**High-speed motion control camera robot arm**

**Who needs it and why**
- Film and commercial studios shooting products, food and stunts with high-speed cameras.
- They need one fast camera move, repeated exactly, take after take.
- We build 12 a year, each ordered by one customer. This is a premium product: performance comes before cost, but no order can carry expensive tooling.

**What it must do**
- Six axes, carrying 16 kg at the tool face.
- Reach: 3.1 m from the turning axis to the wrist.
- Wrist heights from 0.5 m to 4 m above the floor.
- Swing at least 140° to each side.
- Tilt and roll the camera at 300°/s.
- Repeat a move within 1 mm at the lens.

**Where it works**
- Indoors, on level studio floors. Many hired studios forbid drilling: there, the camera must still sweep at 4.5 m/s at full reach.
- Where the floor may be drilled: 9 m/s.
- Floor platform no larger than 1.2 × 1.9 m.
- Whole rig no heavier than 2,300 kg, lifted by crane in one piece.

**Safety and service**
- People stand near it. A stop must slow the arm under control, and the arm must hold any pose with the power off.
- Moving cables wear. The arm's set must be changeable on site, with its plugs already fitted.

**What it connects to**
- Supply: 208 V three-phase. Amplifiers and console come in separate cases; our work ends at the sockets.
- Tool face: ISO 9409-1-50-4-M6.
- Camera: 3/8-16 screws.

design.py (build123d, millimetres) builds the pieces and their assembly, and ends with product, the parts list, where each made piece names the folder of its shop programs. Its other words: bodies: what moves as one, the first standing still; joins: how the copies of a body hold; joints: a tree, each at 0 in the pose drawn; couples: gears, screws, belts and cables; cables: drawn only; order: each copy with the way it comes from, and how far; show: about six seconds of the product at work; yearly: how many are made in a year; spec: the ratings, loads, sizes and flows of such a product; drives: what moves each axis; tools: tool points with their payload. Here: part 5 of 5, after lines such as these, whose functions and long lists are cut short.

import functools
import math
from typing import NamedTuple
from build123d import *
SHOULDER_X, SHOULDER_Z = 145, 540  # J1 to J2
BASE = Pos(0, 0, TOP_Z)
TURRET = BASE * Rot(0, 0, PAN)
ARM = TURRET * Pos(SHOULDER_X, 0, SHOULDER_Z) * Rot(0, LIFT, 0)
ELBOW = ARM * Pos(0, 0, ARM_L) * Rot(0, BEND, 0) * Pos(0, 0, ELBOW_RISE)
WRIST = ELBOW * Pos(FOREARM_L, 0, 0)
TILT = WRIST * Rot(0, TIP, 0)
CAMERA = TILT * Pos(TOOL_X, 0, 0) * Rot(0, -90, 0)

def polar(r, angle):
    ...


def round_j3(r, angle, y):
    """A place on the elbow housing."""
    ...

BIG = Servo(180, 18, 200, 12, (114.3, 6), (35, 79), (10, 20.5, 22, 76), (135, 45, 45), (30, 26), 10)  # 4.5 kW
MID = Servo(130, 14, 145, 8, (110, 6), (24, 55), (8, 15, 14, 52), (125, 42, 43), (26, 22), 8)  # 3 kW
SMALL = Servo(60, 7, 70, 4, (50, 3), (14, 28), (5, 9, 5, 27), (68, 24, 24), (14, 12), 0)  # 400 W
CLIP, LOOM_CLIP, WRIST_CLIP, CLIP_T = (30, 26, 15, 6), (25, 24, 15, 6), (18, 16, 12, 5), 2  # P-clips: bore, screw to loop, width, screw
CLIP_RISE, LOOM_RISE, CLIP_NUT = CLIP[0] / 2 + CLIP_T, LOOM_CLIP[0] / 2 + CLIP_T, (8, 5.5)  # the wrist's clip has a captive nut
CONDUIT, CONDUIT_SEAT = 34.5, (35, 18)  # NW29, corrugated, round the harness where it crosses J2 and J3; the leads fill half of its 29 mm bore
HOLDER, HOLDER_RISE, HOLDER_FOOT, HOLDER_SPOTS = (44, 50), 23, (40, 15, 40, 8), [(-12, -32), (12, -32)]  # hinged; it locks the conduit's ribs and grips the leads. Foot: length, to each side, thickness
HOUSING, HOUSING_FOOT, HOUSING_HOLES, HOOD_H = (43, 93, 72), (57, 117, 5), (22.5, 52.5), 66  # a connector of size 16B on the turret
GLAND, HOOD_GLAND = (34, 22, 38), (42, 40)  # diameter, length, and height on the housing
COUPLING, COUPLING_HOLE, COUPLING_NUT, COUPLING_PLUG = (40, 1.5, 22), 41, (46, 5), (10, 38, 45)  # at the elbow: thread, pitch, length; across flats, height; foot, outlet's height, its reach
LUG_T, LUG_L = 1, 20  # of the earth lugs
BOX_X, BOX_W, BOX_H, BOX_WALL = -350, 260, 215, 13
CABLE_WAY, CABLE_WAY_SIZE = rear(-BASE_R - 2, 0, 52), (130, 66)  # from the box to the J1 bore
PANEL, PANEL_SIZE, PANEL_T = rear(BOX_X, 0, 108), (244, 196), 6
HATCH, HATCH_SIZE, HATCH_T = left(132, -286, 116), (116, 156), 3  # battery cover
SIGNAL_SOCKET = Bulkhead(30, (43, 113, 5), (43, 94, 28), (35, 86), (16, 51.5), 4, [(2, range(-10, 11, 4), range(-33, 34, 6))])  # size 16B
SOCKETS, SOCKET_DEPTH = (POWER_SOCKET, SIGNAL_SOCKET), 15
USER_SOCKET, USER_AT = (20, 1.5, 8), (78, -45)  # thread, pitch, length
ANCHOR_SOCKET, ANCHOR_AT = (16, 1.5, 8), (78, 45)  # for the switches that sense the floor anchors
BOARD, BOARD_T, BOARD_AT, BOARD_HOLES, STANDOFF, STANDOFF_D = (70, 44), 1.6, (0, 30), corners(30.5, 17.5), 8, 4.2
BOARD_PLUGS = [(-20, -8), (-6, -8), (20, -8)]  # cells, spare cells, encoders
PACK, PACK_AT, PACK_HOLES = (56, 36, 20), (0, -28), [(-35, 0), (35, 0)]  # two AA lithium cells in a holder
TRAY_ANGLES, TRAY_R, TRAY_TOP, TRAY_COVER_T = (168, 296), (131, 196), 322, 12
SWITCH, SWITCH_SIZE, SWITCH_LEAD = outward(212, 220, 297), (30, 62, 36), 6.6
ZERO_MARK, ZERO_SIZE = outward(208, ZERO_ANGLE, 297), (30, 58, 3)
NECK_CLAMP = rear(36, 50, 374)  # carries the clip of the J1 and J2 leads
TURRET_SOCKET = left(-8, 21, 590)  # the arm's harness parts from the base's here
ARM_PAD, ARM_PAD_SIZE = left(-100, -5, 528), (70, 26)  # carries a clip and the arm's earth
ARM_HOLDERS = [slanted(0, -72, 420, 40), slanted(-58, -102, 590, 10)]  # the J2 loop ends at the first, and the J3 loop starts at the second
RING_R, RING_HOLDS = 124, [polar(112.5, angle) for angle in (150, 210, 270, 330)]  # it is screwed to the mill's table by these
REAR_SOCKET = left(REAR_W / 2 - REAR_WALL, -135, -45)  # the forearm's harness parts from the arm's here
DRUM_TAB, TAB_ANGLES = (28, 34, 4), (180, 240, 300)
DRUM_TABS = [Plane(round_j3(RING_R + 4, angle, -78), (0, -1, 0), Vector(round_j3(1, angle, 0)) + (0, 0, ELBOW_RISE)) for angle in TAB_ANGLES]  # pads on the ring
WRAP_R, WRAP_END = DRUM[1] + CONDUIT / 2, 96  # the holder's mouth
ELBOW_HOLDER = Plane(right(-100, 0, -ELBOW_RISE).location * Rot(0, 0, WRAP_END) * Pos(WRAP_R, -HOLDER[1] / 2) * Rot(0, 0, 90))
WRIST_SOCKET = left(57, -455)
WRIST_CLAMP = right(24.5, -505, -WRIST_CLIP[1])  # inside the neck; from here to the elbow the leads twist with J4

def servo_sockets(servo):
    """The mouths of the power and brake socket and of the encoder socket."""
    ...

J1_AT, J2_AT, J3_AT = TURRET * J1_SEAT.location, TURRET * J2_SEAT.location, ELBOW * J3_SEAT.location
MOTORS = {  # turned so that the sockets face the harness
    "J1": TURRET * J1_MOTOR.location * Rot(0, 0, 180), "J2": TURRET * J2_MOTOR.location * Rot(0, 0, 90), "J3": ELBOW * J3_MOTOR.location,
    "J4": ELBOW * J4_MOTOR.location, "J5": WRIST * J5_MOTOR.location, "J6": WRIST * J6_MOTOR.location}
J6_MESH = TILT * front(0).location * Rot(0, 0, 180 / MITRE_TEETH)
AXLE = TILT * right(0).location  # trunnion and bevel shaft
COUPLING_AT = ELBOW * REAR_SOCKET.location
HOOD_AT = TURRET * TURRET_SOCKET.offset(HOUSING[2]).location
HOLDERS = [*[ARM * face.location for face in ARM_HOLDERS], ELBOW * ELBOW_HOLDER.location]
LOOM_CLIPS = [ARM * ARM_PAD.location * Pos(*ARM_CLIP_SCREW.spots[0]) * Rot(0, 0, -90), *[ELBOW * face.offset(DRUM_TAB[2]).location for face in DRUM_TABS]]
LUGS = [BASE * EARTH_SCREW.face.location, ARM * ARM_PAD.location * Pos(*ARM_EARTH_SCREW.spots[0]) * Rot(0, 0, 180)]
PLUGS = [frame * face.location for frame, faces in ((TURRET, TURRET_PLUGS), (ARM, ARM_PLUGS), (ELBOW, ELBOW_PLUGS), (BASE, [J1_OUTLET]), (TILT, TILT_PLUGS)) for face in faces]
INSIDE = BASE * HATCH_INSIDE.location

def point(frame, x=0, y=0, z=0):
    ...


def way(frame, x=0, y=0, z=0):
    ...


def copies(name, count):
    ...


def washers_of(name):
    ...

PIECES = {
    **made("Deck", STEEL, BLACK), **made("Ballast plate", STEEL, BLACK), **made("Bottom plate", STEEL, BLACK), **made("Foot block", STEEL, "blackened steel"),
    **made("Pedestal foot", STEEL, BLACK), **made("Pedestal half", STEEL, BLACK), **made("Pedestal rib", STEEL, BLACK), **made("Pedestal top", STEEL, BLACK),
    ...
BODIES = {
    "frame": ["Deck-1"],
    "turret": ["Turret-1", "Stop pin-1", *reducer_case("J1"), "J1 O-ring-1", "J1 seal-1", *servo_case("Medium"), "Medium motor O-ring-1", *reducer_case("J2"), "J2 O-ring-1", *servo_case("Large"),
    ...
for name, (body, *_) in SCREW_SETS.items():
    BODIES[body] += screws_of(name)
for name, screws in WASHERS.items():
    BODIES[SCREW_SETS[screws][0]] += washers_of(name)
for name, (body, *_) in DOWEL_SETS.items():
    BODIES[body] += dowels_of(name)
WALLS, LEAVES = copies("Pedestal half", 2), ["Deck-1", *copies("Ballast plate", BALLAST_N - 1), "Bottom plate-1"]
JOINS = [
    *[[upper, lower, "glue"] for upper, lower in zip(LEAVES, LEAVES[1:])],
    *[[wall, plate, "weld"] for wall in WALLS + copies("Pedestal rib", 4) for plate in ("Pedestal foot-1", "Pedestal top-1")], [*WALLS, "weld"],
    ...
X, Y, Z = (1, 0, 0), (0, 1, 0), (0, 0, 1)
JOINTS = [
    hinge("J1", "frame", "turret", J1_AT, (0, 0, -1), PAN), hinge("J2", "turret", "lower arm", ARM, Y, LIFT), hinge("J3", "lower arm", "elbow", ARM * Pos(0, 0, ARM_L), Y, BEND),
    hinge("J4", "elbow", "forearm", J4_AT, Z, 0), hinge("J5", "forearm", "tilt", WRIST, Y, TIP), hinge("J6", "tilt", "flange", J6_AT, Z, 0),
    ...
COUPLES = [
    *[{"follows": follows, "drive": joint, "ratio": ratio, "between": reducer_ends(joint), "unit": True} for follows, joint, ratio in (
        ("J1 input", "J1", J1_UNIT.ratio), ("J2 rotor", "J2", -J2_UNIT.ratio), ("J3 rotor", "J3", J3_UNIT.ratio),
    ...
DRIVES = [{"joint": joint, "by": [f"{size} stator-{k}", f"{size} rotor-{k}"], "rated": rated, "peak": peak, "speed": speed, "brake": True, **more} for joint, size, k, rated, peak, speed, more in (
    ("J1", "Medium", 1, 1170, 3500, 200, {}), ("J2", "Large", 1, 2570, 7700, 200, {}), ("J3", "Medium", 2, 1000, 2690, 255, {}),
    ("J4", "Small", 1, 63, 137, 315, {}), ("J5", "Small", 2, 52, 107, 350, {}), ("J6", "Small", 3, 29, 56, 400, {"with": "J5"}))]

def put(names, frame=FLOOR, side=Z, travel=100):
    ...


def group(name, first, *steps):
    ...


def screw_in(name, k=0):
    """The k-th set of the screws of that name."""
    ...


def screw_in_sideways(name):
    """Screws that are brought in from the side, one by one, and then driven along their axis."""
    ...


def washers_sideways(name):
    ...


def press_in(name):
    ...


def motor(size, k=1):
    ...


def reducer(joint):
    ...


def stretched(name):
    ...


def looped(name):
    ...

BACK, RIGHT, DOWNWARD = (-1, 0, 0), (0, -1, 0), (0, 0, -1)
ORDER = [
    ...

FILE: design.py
    group("pedestal", "Pedestal foot-1", put(WALLS[0], side=RIGHT, travel=400), put(copies("Pedestal rib", 4), side=Y, travel=700), put(WALLS[1], side=Y, travel=400), put("Pedestal top-1")),
    put("@pedestal"), put(copies("Pedestal washer", 8), travel=20), screw_in("Pedestal bolt"), press_in("Base dowel"),

    group("battery", "Battery cover-1", put(copies("Standoff", 4), side=Y, travel=20), put("Backup board-1", side=RIGHT, travel=20), screw_in("Board screw"),
          put("Cell pack-1", side=RIGHT, travel=20), screw_in("Cell holder screw")),
    group("J1 reducer", reducer("J1"), stretched("J1 O-ring-1"), put("J1 gear-1", travel=40), screw_in("J1 gear screw"), press_in("Carrier dowel")),
    group("body", "Turret-1", put(["J1 seal-1", "Stop pin-1"], side=DOWNWARD), put("@J1 reducer", side=DOWNWARD, travel=120), screw_in("J1 case screw"),
          group("base", "Base-1", put(["Stop pin-2", "Datum post-1"], travel=40), put("Stop sleeve-1", travel=40), screw_in("Datum post screw"),
                put("Outlet O-ring-1", travel=120), put("Grease plug-8", side=Y, travel=30)),
          put("@base", side=DOWNWARD, travel=160), screw_in("Carrier screw"),
          group("guide tube", "J1 guide tube-1", stretched("Guide tube O-ring-1")), put("@guide tube", side=DOWNWARD, travel=360), screw_in("Guide tube screw"), put("Tube bush-1", travel=30),
          put(copies("Shoulder buffer", 2), TURRET, RIGHT, 70), put(["Stop sleeve-2", "Stop sleeve-3"], TURRET, RIGHT, 40), put("Harness clip-1", TURRET, BACK, 40), screw_in("Turret clip screw"),
          put("Turret socket-1", TURRET, Y, 120), screw_in("Turret socket screw")),
    put("@body"), *screw_in_sideways("Base bolt"),
    group("J1 motor", motor("Medium"), stretched("Medium motor O-ring-1"), put("J1 pinion-1", MOTORS["J1"], Z, 60), put("Pinion washer-1", MOTORS["J1"], Z, 20), screw_in("J1 pinion screw")),
    put("@J1 motor"), screw_in("J1 motor screw"), put("Grease plug-1", travel=30),
    put("Tray cover-1", travel=20), screw_in("Tray screw"), put("Datum switch-1", TURRET * SWITCH.location, Z, 40), screw_in("Switch screw"),
    put("Zero plate-1", TURRET * ZERO_MARK.location, Z, 20), screw_in("Zero plate screw"), put(copies("Eye bolt", 2), travel=40),

    group("J2 reducer", reducer("J2"), stretched("J2 O-ring-1"), put("Output O-ring-1", J2_AT, Z, 20), press_in("Shoulder dowel")), put("@J2 reducer", J2_AT, Z, 120), screw_in("J2 case screw"),
    group("J2 motor", motor("Large"), stretched("Large motor O-ring-1")), put("@J2 motor", TURRET, Y, 120), screw_in("J2 motor screw"), screw_in("J2 draw screw"),
    put("Grease plug-2", TURRET, Y, 40), put("Turret plug-1", TURRET, Y, 160),
    group("lower arm", "Lower arm-1", put(copies("Window cover", 2), ARM, Y, 30), screw_in("Window screw"), screw_in("Window screw", 1),
          put(["Loom clip-1", "Earth lug-2"], ARM, Y, 40), screw_in("Arm clip screw"), screw_in("Arm earth screw"),
          *[step for k in range(2) for step in (put(f"Conduit holder-{k + 1}", HOLDERS[k], Z, 50), screw_in("Arm holder screw", k))]),
    put("@lower arm", ARM, RIGHT), put(washers_of("Shoulder washer"), ARM, RIGHT, 70), screw_in("Shoulder screw"),

    group("J3 reducer", reducer("J3"), stretched("J3 O-ring-1"), put("Output O-ring-2", J3_AT, Z, 20), press_in("Elbow dowel")),
    group("J3 motor", motor("Medium", 2), stretched("Medium motor O-ring-2")),
    group("J4 reducer", reducer("J4"), put("J4 gear-1", ELBOW, BACK, 30), screw_in("J4 gear screw"), stretched("J4 O-ring-1")),
    group("motor plate", "Motor plate-1", put("J4 guide tube-1", ELBOW, BACK, 120), stretched("Motor plate O-ring-1"), put("J4 motor O-ring-1", ELBOW, BACK, 20)),
    group("J4 motor", motor("Small"), put("J4 pinion-1", MOTORS["J4"], Z, 40), put("Pinion set screw-1", MOTORS["J4"], X, 20)),
    group("spindle", "Spindle-1", press_in("Spindle dowel"), put(["Spindle bearing inner-1", "Spindle bearing outer-1"], ELBOW, BACK, 280), put("Guide tube seal-1", ELBOW, BACK, 20), stretched("Spindle O-ring-1"), press_in("Root dowel")),
    group("rear cover", "Rear cover-1", put(copies("Insert", 4), ELBOW, BACK, 20),
          {"put": ["Elbow socket-1"], "path": [[75 * v for v in way(ELBOW, *RIGHT)], [100 * v for v in way(ELBOW, *BACK)]]}, put("Socket nut-1", ELBOW, Y, 30)),

    group("elbow", "Elbow housing-1", put("@J3 reducer", J3_AT), screw_in("J3 case screw"), put("@J3 motor", ELBOW, Y), screw_in("J3 motor screw"), screw_in("J3 draw screw"),
          put("@J4 reducer", ELBOW, BACK), screw_in("J4 case screw"), put("@motor plate", ELBOW, BACK, 120), screw_in("Motor plate screw"),
          put("J4 clamp-1", ELBOW, BACK, 20), screw_in("J4 clamp screw"), put("@J4 motor", ELBOW, BACK, 60), screw_in("J4 motor screw"),
          put("@spindle", ELBOW, X, 300), screw_in("Spindle screw"), put("J4 seal-1", ELBOW, X, 40), put("Side cover-1", ELBOW, RIGHT, 20), screw_in("Side cover screw"),
          put("@rear cover", ELBOW, BACK, 160), screw_in("Rear cover screw"), screw_in("Rear cover screw", 1), put("Rear lid-1", ELBOW, BACK, 40), screw_in("Lid screw"),
          put(["Harness drum-1", "Conduit holder-3"], ELBOW, RIGHT, 110), screw_in("Elbow holder screw"),
          *[step for k in range(len(DRUM_TABS)) for step in (put(f"Loom clip-{k + 2}", LOOM_CLIPS[k + 1], Z, 30), screw_in("Elbow clip screw", k))],
          put("Elbow buffer-1", ELBOW, RIGHT, 80), put("Stop sleeve-4", ELBOW, RIGHT, 40), *[put(f"Grease plug-{k}", PLUGS[k - 1], Z, 30) for k in (6, 7)]),
    put("@elbow", ELBOW, Y, 40), put(washers_of("Elbow washer"), ARM, RIGHT, 90), screw_in("Elbow screw"),
    put(["Grease plug-3", "Grease plug-4"], ARM, RIGHT, 30), put(["Grease plug-5", "Elbow plug-1"], ELBOW, Y, 30),
    put("Forearm tube-1", ELBOW, X, 40), *washers_sideways("Root washer"), *screw_in_sideways("Root screw"),

    group("J5 reducer", reducer("J5"), put("Driven pulley-1", WRIST, Y, 40), put("Driven pulley set screw-1", WRIST, X, 50), put("J5 O-ring-1", WRIST, RIGHT, 20)),
    group("tilt housing", "Tilt housing-1", press_in("Tilt dowel")), group("tool flange", "Tool flange-1", press_in("Flange dowel")),
    # Each bearing is pressed on by its inner ring, the outer one while the shaft stands on its gear end. The keyway passes the seal's lip without touching it.
    group("bevel shaft", "Bevel shaft-1", put(["Shaft bearing inner-1", "Shaft bearing outer-1"], TILT, Y, 40)),
    group("trunnion", "Trunnion-1", put("Shaft seal-1", TILT, RIGHT, 20), stretched("Trunnion O-ring-1"),
          put("@bevel shaft", TILT, Y, 70), put(["Shaft bearing inner-2", "Shaft bearing outer-2"], TILT, RIGHT, 40), put("Shim-1", TILT, Y, 30), put("Shim-2", TILT, RIGHT, 30), put("Key-2", AXLE, X, 10),
          {"put": ["Key-1"], "path": [[4 * v for v in way(AXLE, *X)], [30 * v for v in way(AXLE, *DOWNWARD)]]},
          put("Mitre gear-1", TILT, Y, 30), put("Mitre set screw-1", AXLE, X, 20)),
    group("J6 reducer", reducer("J6"), put("Mitre gear-2", TILT, BACK, 30), put("Mitre set screw-2", J6_MESH, X, 20), stretched("J6 O-ring-1")),
    *[group(f"{joint} motor", motor("Small", k + 2), put(f"Motor slide-{k + 1}", MOTORS[joint], Z, 40), screw_in("Wrist motor screw", k),
            put(f"Motor pulley-{k + 1}", MOTORS[joint], Z, 40), put(f"Motor pulley set screw-{k + 1}", MOTORS[joint], X, 50)) for k, joint in enumerate(("J5", "J6"))],
    *[group(f"wrist cover {k}", f"Wrist cover-{k}", put(f"Wrist gasket-{k}", WRIST, side, 20)) for k, side in ((1, RIGHT), (2, Y))],
    group("wrist", "Wrist fork-1", put("Wrist clip-1", WRIST, BACK, 80), screw_in("Wrist clip screw"), put("@tilt housing", TILT, X, 140), put("@J5 reducer", WRIST, Y, 50), screw_in("J5 case screw"),
          put(washers_of("Tilt washer"), WRIST, RIGHT, 90), screw_in("Tilt screw"),
          put("@trunnion", WRIST, RIGHT, 60), screw_in("Trunnion screw"), put(["Trunnion bearing inner-1", "Trunnion bearing outer-1"], WRIST, RIGHT, 40), put("Bearing ring-1", WRIST, RIGHT, 50), screw_in("Bearing ring screw"),
          put("Driven pulley-2", WRIST, RIGHT, 40), put("Driven pulley set screw-2", AXLE, X, 50), put("@J6 reducer", TILT, X, 80), screw_in("J6 case screw"),
          put("@tool flange", TILT, X, 20), screw_in("Tool flange screw"), *[put(f"Grease plug-{k}", PLUGS[k - 1], Z, 30) for k in (9, 10)], press_in("Collar dowel"),
          put("@J5 motor", WRIST, Y, 130), screw_in("Slide screw"), put("@J6 motor", WRIST, RIGHT, 130), screw_in("Slide screw", 1), looped("J5 belt-1"), looped("J6 belt-1"),
          put("Camera socket-2", WRIST, Y, 20), put("@wrist cover 1", WRIST, Y, 40), screw_in("Wrist cover screw"), put("@wrist cover 2", WRIST, RIGHT, 40), screw_in("Wrist cover screw", 1)),
    put("@wrist", WRIST, X, 40), *washers_sideways("Collar washer"), *screw_in_sideways("Collar screw"),

    {"put": ["Entry frame-1"], "path": [[-20, 0, 0], [0, 0, 20], [-200, 0, 0]]}, screw_in("Entry frame screw"), put("Earth lug-1", side=BACK, travel=200), screw_in("Earth screw"),
    put("@battery", side=Y, travel=60), screw_in("Battery cover screw"),
    group("panel", "Connector panel-1", put(["Bulkhead socket-1", "Signal socket-1"], side=BACK, travel=30), screw_in("Power socket screw"), screw_in("Socket screw"), put(["Camera socket-1", "Anchor socket-1"], side=BACK, travel=20)),
    put("@panel", side=BACK, travel=40), screw_in("Panel screw"),
    group("camera plate", "Camera plate-1", put("Dowel-1", CAMERA, Z, 20)), put("@camera plate", TILT, X, 20), screw_in("Camera plate screw"),
    put(["Camera-1", "Lens-1"], TILT, X, 20), put(copies("Camera washer", 2), CAMERA, Z, 20), put(copies("Camera screw", 2), CAMERA, Z, 30),
]

# Electrics. Amplifiers, 24 V supply, safety relays and stop buttons are in the power unit and the console; the cables end at the base's sockets.
#   Motor rail: 208 V three-phase, with a 50 A breaker in the power unit, rectified to 295 V for six amplifiers, each of which limits its lead's heat.
#   Stop: two channels, category 1. The amplifiers slow the arm on the safe ramp, on its own energy if the supply has failed; then their torque goes off and the brakes drop.
#   Brakes: 1,760, 3,450 and 1,450 N m at J1, J2 and J3. If all drop at the free-standing limits, the worst pose takes 72% of the moment that would lift a foot.
#   Brake rail: 24 V, fused at 5 A, one relay output for each brake.    Encoder rail: 5 V, 1.5 A, from the amplifiers.
#   Backup rail: 3.6 V, 0.3 mA, from the cell pack through the backup board to the signal socket, where it joins the six encoder cables.
#   Camera rail: 24 V, fused at 4 A, with video and trigger, from the camera socket on the base to the one on the wrist. The camera's own lead from there is left off
#   J1, J3: 17 A rated and 51 A peak, brake 0.8 A; amplifiers 1 and 3 of 60 A; 4 x 4 + 2 x 0.5 mm2 from 70 A contacts of the power socket, J3's through the turret's plug.
#   J2: 33 A rated and 99 A peak, 185 V of back EMF at 4,700 rpm, brake 1.1 A; amplifier 2 of 110 A; 4 x 10 + 2 x 0.5 mm2 from 100 A contacts of the power socket.
#   J4, J5, J6: 2.5 A rated and 8 A peak, brake 0.3 A; amplifiers 4 to 6 of 9 A; 4 x 0.5 + 2 x 0.25 mm2 from 10 A contacts of the power socket, through the plugs of turret and elbow.
#   Each encoder: three shielded pairs (supply, data, backup) from the signal socket to its amplifier's input.
#   Datum switch: 24 V, 15 mA, three cores from the signal socket to a safety input.
#   Anchor loop: 24 V, 10 mA, two channels, from the anchor socket through the signal socket to safety inputs. Each anchor's nut is drawn down on a sprung washer with two contacts;
#   the four lie in series, and belong to the site like the anchors. An open, crossed or missing loop selects the free-standing limits, whatever the console is set to.
#   Earth: 6 mm2 from the power socket to its own screws on bare metal in the base and on the lower arm; turret, elbow and wrist take theirs from their motors' fourth cores.
#   All leads are robot cable for 90 C and a twist of 360 degrees a metre; J1 asks 270 of them, over the 0.6 m from the entry frame to the nearer clip.
#   The base's harness is drawn up the J1 guide tube with the insert modules of the turret's socket on it, which clip into their frame afterwards.
LOOM_BEND, FIXED_BEND, J2_BEND, J3_BEND = 62, 42, 135, 120  # the conduit may bend to R104
BRANCH = TURRET * Pos(NECK_CLAMP.origin.X - CLIP_RISE, NECK_CLAMP.origin.Y, NECK_CLAMP.origin.Z + CLIP[1])
RISER, WRIST_Y = (TURRET_SOCKET.origin.X, TURRET_SOCKET.origin.Y + GLAND[2]), WRIST_CLAMP.origin.Y - WRIST_CLIP[0] / 2 - CLIP_T
WRAP_Y, ARM_WAY = ELBOW_HOLDER.origin.Y - HOLDER_RISE, (ARM_PAD.origin.Y + LOOM_RISE, ARM_PAD.origin.Z - LOOM_CLIP[1])
RING_WAY_R, RING_WAY_Y, RING_WAY_Z = RING_R + 4 + DRUM_TAB[2] + LOOM_RISE, DRUM_TABS[0].origin.Y + LOOM_CLIP[1], -150
SEATED, TURNED_OFF = HOLDER[1] / 2 - CONDUIT_SEAT[1], HOLDER[1] / 2 + FIXED_BEND + 2  # from a holder's middle to the conduit's end, and to the next corner of the bare leads


def loom(*runs):
    """The corners of a harness's way; a run is a body, its frame, the radius of its bends and its corners."""
    return [(body, (frame * Pos(*corner)).position, bend) for body, frame, bend, *corners_ in runs for corner in corners_]


def held(k, bend, x):
    """A corner on the axis of the k-th holder."""
    return loom(("lower arm" if k < len(ARM_HOLDERS) else "elbow", HOLDERS[k], bend, (x, 0, HOLDER_RISE)))


def wrapped(r, y, bend, step, *angles):
    """Corners, a step apart, whose legs touch a circle round J3."""
    return loom(("elbow", ELBOW, bend, *[round_j3(r / math.cos(math.radians(step / 2)), angle, y) for angle in angles]))


J2_LOOP = [*loom(("turret", HOOD_AT, J2_BEND, (0, 0, HOOD_H + HOOD_GLAND[1] - CONDUIT_SEAT[1]), (0, 0, 195)), ("turret", TURRET, J2_BEND, (-187, 492, 509)), ("lower arm", TURRET, J2_BEND, (-318, 235, 667))),
           *held(0, J2_BEND, -230), *held(0, 0, -SEATED)]
J3_LOOP = [*held(1, 0, SEATED), *held(1, J3_BEND, HOLDER[1] / 2 + J3_BEND + 2), *loom(("lower arm", ARM, J3_BEND, (96, WRAP_Y, 790))),
           *wrapped(WRAP_R + 19, WRAP_Y, WRAP_R, 45, 278), *wrapped(WRAP_R, WRAP_Y, WRAP_R, 50, *range(WRAP_END + 125, WRAP_END, -50)), *held(2, 0, SEATED)]
LOOM = loom(("frame", BASE, LOOM_BEND, (-240, 0, CABLE_WAY.origin.Z), (-150, 0, CABLE_WAY.origin.Z), (0, 0, 44)),
            ("turret", TURRET, LOOM_BEND, (-10, 0, 410), (*RISER, 490), (*RISER, TURRET_SOCKET.origin.Z - HOUSING[1] / 2)))
ARM_LOOM = [*loom(("turret", HOOD_AT, 0, (0, 0, HOOD_H))), *J2_LOOP[1:-1], *held(0, FIXED_BEND, TURNED_OFF), *loom(("lower arm", ARM, FIXED_BEND, (66, *ARM_WAY), (-122, *ARM_WAY))),
            *held(1, FIXED_BEND, -TURNED_OFF), *J3_LOOP[1:-1], *held(2, FIXED_BEND, -55), *loom(("elbow", ELBOW, FIXED_BEND, (172, WRAP_Y, -195))),
            *wrapped(RING_WAY_R, RING_WAY_Y, FIXED_BEND, 40, 320), *wrapped(RING_WAY_R, RING_WAY_Y, 110, 60, 270, 210),
            *loom(("elbow", ELBOW, FIXED_BEND, *[(-RING_WAY_R, y, RING_WAY_Z) for y in (RING_WAY_Y, 5)], (REAR_SOCKET.origin.X, REAR_SOCKET.origin.Y + COUPLING_PLUG[1], RING_WAY_Z)),
                  ("elbow", COUPLING_AT, 0, (0, COUPLING_PLUG[2], COUPLING_PLUG[1])))]
FOREARM_LOOM = loom(("elbow", COUPLING_AT, LOOM_BEND, (0, 0, -SOCKET_DEPTH), (0, 0, -61)), ("elbow", ELBOW, LOOM_BEND, (-66, 0, 0), (130, 0, 0)), ("forearm", WRIST, LOOM_BEND, (-600, WRIST_Y, 0), (-492, WRIST_Y, 0)))
TO_NECK, TO_ARM, TO_J3, TO_PLUG = 3, len(J2_LOOP), len(ARM_LOOM) - 2, len(ARM_LOOM)
POWER, SIGNAL = [(BOX_X - PANEL_T + SOCKET_DEPTH, socket.at) for socket in SOCKETS]
# A lead: diameter, place in its loom, corners of the loom that it follows, start inside the base. In the arm's loom nine lie round J3's, in a circle of 24.7.
CORE_D, CORE_AT = 12.5, (0, -7)
RING_LEADS = {"J4 power": (6, TO_PLUG, (*POWER, 110)), "J5 power": (6, TO_PLUG, (*POWER, 120)), "J6 power": (6, TO_PLUG, (*POWER, 130)), "arm earth": (4.5, TO_ARM, (*POWER, 140)),
              "camera": (6, TO_PLUG, (BOX_X - PANEL_T + USER_SOCKET[2], USER_AT[0], PANEL.origin.Z - USER_AT[1])),
              "J3 encoder": (5, TO_J3, (*SIGNAL, 91)), "J4 encoder": (5, TO_PLUG, (*SIGNAL, 100)), "J5 encoder": (5, TO_PLUG, (*SIGNAL, 109)), "J6 encoder": (5, TO_PLUG, (*SIGNAL, 118))}
ARM_LEADS = {"J3 power": (CORE_D, (0, 0), TO_J3, (*POWER, 97)),
             **{name: (d, polar((CORE_D + d) / 2 + 0.1, 360 * k / len(RING_LEADS)), count, start) for k, (name, (d, count, start)) in enumerate(RING_LEADS.items())}}
LEADS = {"J1 power": (12.5, (-9, 11.5), TO_NECK, (*POWER, 82)), "J2 power": (17, (6.5, 15), TO_NECK, (*POWER, 63)),
         "J1 encoder": (5, (-16.5, 3), TO_NECK, (*SIGNAL, 73)), "J2 encoder": (5, (15, 6), TO_NECK, (*SIGNAL, 82)), "switch": (4, (16, 0.5), TO_NECK, (*SIGNAL, 127)),
         **{name: (d, (CORE_AT[0] + u, CORE_AT[1] + v), len(LOOM), start) for name, (d, (u, v), _, start) in ARM_LEADS.items()}}
FOREARM_PLACES = {"J4 power": (-11, -4), "J4 encoder": (10, 0.5), "J5 power": (0, 5.4), "J5 encoder": (5.1, 1.6), "J6 power": (3.1, -4.3), "J6 encoder": (-5.1, 1.6), "camera": (-3.1, -4.3)}
FOREARM_LEADS = {name: (LEADS[name][0], place, 1 if "J4" in name else len(FOREARM_LOOM), None) for name, place in FOREARM_PLACES.items()}


def in_loom(name, way_=LOOM, leads=LEADS):
    """The corners of one lead, which keeps its place among those that are still in the loom."""
    _, place, count, _ = leads[name]
    legs = [(b[1] - a[1]).normalized() for a, b in zip(way_, way_[1:])]
    u, found = Vector(Z).cross(legs[0]), []
    v = legs[0].cross(u)
    for k, (body, corner, bend) in enumerate(way_[:count]):
        others = [(d / 2, at) for d, at, last, _ in leads.values() if last > k]
        middle = [(min(at[i] - r for r, at in others) + max(at[i] + r for r, at in others)) / 2 for i in (0, 1)]
        before, after = legs[max(k - 1, 0)], legs[min(k, len(legs) - 1)]
        mitre, inward = (before + after).normalized(), after - before * after.dot(before)
        shift = u * (place[0] - middle[0]) + v * (place[1] - middle[1])
        if way_ is ARM_LOOM and inward.length > 0.01:  # its bends share one centre, as the conduit makes them
            bend -= shift.dot(inward.normalized())
        found.append((body, corner + shift - before * (shift.dot(mitre) / before.dot(mitre)), bend))
        u, v = (w - mitre * (2 * w.dot(mitre)) for w in (u, v))
    return found


def via(body, frame, *places):
    return [(body, (frame * Pos(*place)).position, 0) for place in places]


def plugged(body, joint, servo, socket, straight):
    """Straight onto the pins of one of a motor's two sockets."""
    return via(body, MOTORS[joint] * servo_sockets(servo)[socket].location, (0, 0, straight), (0, 0, -servo.plug[0] / 4))


def cable(d, corners_, finish="black rubber"):
    """Rounds each corner, and gives the two ends of each bend with their headings."""
    places = [place for _, place, _ in corners_]
    legs = [b - a for a, b in zip(places, places[1:])]
    wanted = [0, *((bend or 4.5 * d) * math.tan(math.radians(a.get_angle(b)) / 2) + 1 for (_, _, bend), a, b in zip(corners_[1:], legs, legs[1:])), 0]
    share = [min(1, (leg.length - 2) / (wanted[k] + wanted[k + 1])) for k, leg in enumerate(legs)]
    through = [(corners_[0][0], places[0], legs[0])]
    for k in range(1, len(places) - 1):
        reach = wanted[k] * min(share[k - 1], share[k])
        through += [(corners_[k][0], places[k] + leg.normalized() * side * reach, leg) for side, leg in ((-1, legs[k - 1]), (1, legs[k]))]
    through.append((corners_[-1][0], places[-1], legs[-1]))
    return {"d": d, "finish": finish, "through": [[body, [round(c, 2) for c in place], [round(c, 4) for c in leg.normalized()]] for body, place, leg in through]}


def lead(name, *tail, finish="black rubber"):
    d, _, _, (x, y, z) = LEADS[name]
    return cable(d, via("frame", BASE, (x, y, z), (x + 2.5 * d, y, z)) + in_loom(name) + [corner for part in tail for corner in part], finish)


def arm_lead(name, *tail, finish="black rubber"):
    """On from the plug on the turret."""
    return cable(LEADS[name][0], in_loom(name, ARM_LOOM, ARM_LEADS) + [corner for part in tail for corner in part], finish)


def forearm_lead(name, *tail):
    """On from the socket in the elbow's rear cover."""
    return cable(LEADS[name][0], in_loom(name, FOREARM_LOOM, FOREARM_LEADS) + [corner for part in tail for corner in part])


def branched(x, z, start, straight, bend=0):
    """Up the J1 guide tube at y = start, and over to the place (x, z) in the clip on the turret's neck."""
    return loom(("turret", BRANCH, bend, (x - 4, start - NECK_CLAMP.origin.Y, z), (x, straight, z)))


SWITCH_ANGLE = math.degrees(math.atan2(SWITCH.origin.Y, SWITCH.origin.X))
BOARD_TOP = STANDOFF - HATCH_T + BOARD_T + 7
CELL_PLUG, _, BACKUP_PLUG = [(BOARD_AT[0] + x, BOARD_AT[1] + y) for x, y in BOARD_PLUGS]
POLES = [(0, "red plastic"), (2.5, "black plastic")]  # the pins of a plug on the board
CABLES = [
    lead("J1 power", branched(0, -8.4, 2, 50, 38), via("turret", TURRET, (132, 140, 400)), plugged("turret", "J1", MID, 0, 100)),
    lead("J2 power", branched(0, 6.3, -12, 74, 52), loom(("turret", TURRET, 54, (75, 215, 335), (SHOULDER_X, 100, 335))), plugged("turret", "J2", BIG, 0, 0)[1:]),
    lead("J1 encoder", branched(-9.5, -4, 14, 30, 16), via("turret", TURRET, (22, 110, 440), (28, 160, 480)), plugged("turret", "J1", MID, 1, 26)),
    lead("J2 encoder", branched(10.5, -5.5, 1, 55), via("turret", TURRET, (110, 200, 365)), plugged("turret", "J2", BIG, 1, 45)),
    lead("switch", via("turret", TURRET, (-8, -19, 372), *[(*polar(TRAY_R[0] - 3.5, SWITCH_ANGLE), z) for z in (372, SWITCH.origin.Z)]), via("turret", TURRET * SWITCH.location, (0, 0, 0))),
    *[lead(name) for name in ARM_LEADS if name != "arm earth"], lead("arm earth", finish="green plastic"),
    arm_lead("J3 power", plugged("elbow", "J3", MID, 0, 70)), arm_lead("J3 encoder", plugged("elbow", "J3", MID, 1, 45)),
    arm_lead("arm earth", via("lower arm", LUGS[1], (-LUG_L - 35, 0, 2.5), (-LUG_L, 0, 2.5)), finish="green plastic"),
    *[arm_lead(name) for name in FOREARM_LEADS], cable(CONDUIT, J2_LOOP, "black plastic"), cable(CONDUIT, J3_LOOP, "black plastic"),
    forearm_lead("J4 power", via("elbow", ELBOW, (-135, 30, -60), (-120, -68, -60)), plugged("elbow", "J4", SMALL, 0, 26)),
    forearm_lead("J4 encoder", via("elbow", ELBOW, (-145, 30, -45), (-150, -66, -45)), plugged("elbow", "J4", SMALL, 1, 24)),
    forearm_lead("J5 power", via("forearm", WRIST, (-420, 0, 8), (-350, 0, 37), (-252, 0, 37)), plugged("forearm", "J5", SMALL, 0, 22)),
    forearm_lead("J5 encoder", via("forearm", WRIST, (-420, -6, -8), (-350, -25, -37), (-256, -30, -37)), plugged("forearm", "J5", SMALL, 1, 20)),
    forearm_lead("J6 power", plugged("forearm", "J6", SMALL, 0, 60)),
    forearm_lead("J6 encoder", via("forearm", WRIST, (-390, 12, 0)), plugged("forearm", "J6", SMALL, 1, 12)),
    forearm_lead("camera", via("forearm", WRIST * WRIST_SOCKET.location, (0, 0, -50), (0, 0, -USER_SOCKET[2]))),
    *[cable(1.5, via("frame", INSIDE, (x, PACK_AT[1], PACK[2]), (x, PACK_AT[1], 36), (x, CELL_PLUG[1], 36), (x, CELL_PLUG[1], BOARD_TOP)), finish) for pin, finish in POLES for x in [CELL_PLUG[0] + pin]],
    *[cable(1.5, via("frame", INSIDE, (x, BACKUP_PLUG[1], BOARD_TOP), (x, BACKUP_PLUG[1], 45)) + via("frame", BASE, (SIGNAL[0] + 40, SIGNAL[1], 143 - pin), (*SIGNAL, 143 - pin)), finish)
      for pin, finish in POLES for x in [BACKUP_PLUG[0] + pin]],
    cable(4.5, via("frame", BASE, (*POWER, 150), (POWER[0] + 60, POWER[1], 150)) + via("frame", LUGS[0], (-LUG_L - 35, 0, 2.5), (-LUG_L, 0, 2.5)), "green plastic"),
    cable(4, via("frame", BASE * PANEL.location, (*ANCHOR_AT, PANEL_T - ANCHOR_SOCKET[2]), (*ANCHOR_AT, -40), *[(SIGNAL_SOCKET.at + 10, 30, z) for z in (-40, -SOCKET_DEPTH + PANEL_T)])),
]

product = {
    "name": "Motion control camera robot",
    "yearly": 12,
    "pieces": PIECES,
    "bodies": BODIES,
    "joins": JOINS,
    "joints": JOINTS,
    "couples": COUPLES,
    "drives": DRIVES,
    "tools": [{"on": "Tool flange-1", "at": point(CAMERA), "payload_kg": 16}],
    "cables": CABLES,
    "order": ORDER,
    "show": [
        {"move": {"J2": 62, "J3": -62, "J1": -50}, "seconds": 1.1},
        {"move": {"J1": 125, "J6": -150}, "seconds": 2.8},
        {"move": {"J1": 60, "J2": 35, "J3": -105, "J4": 50, "J5": 25, "J6": -60}, "seconds": 1.2},
        {"move": {"J1": 0, "J2": 0, "J3": 0, "J4": 0, "J5": 0, "J6": 0}, "seconds": 1.4}],
    "spec": {"grams": 2207000, "volts": 208, "mates": [["Tool flange-1", "PCD 50"]]},
}
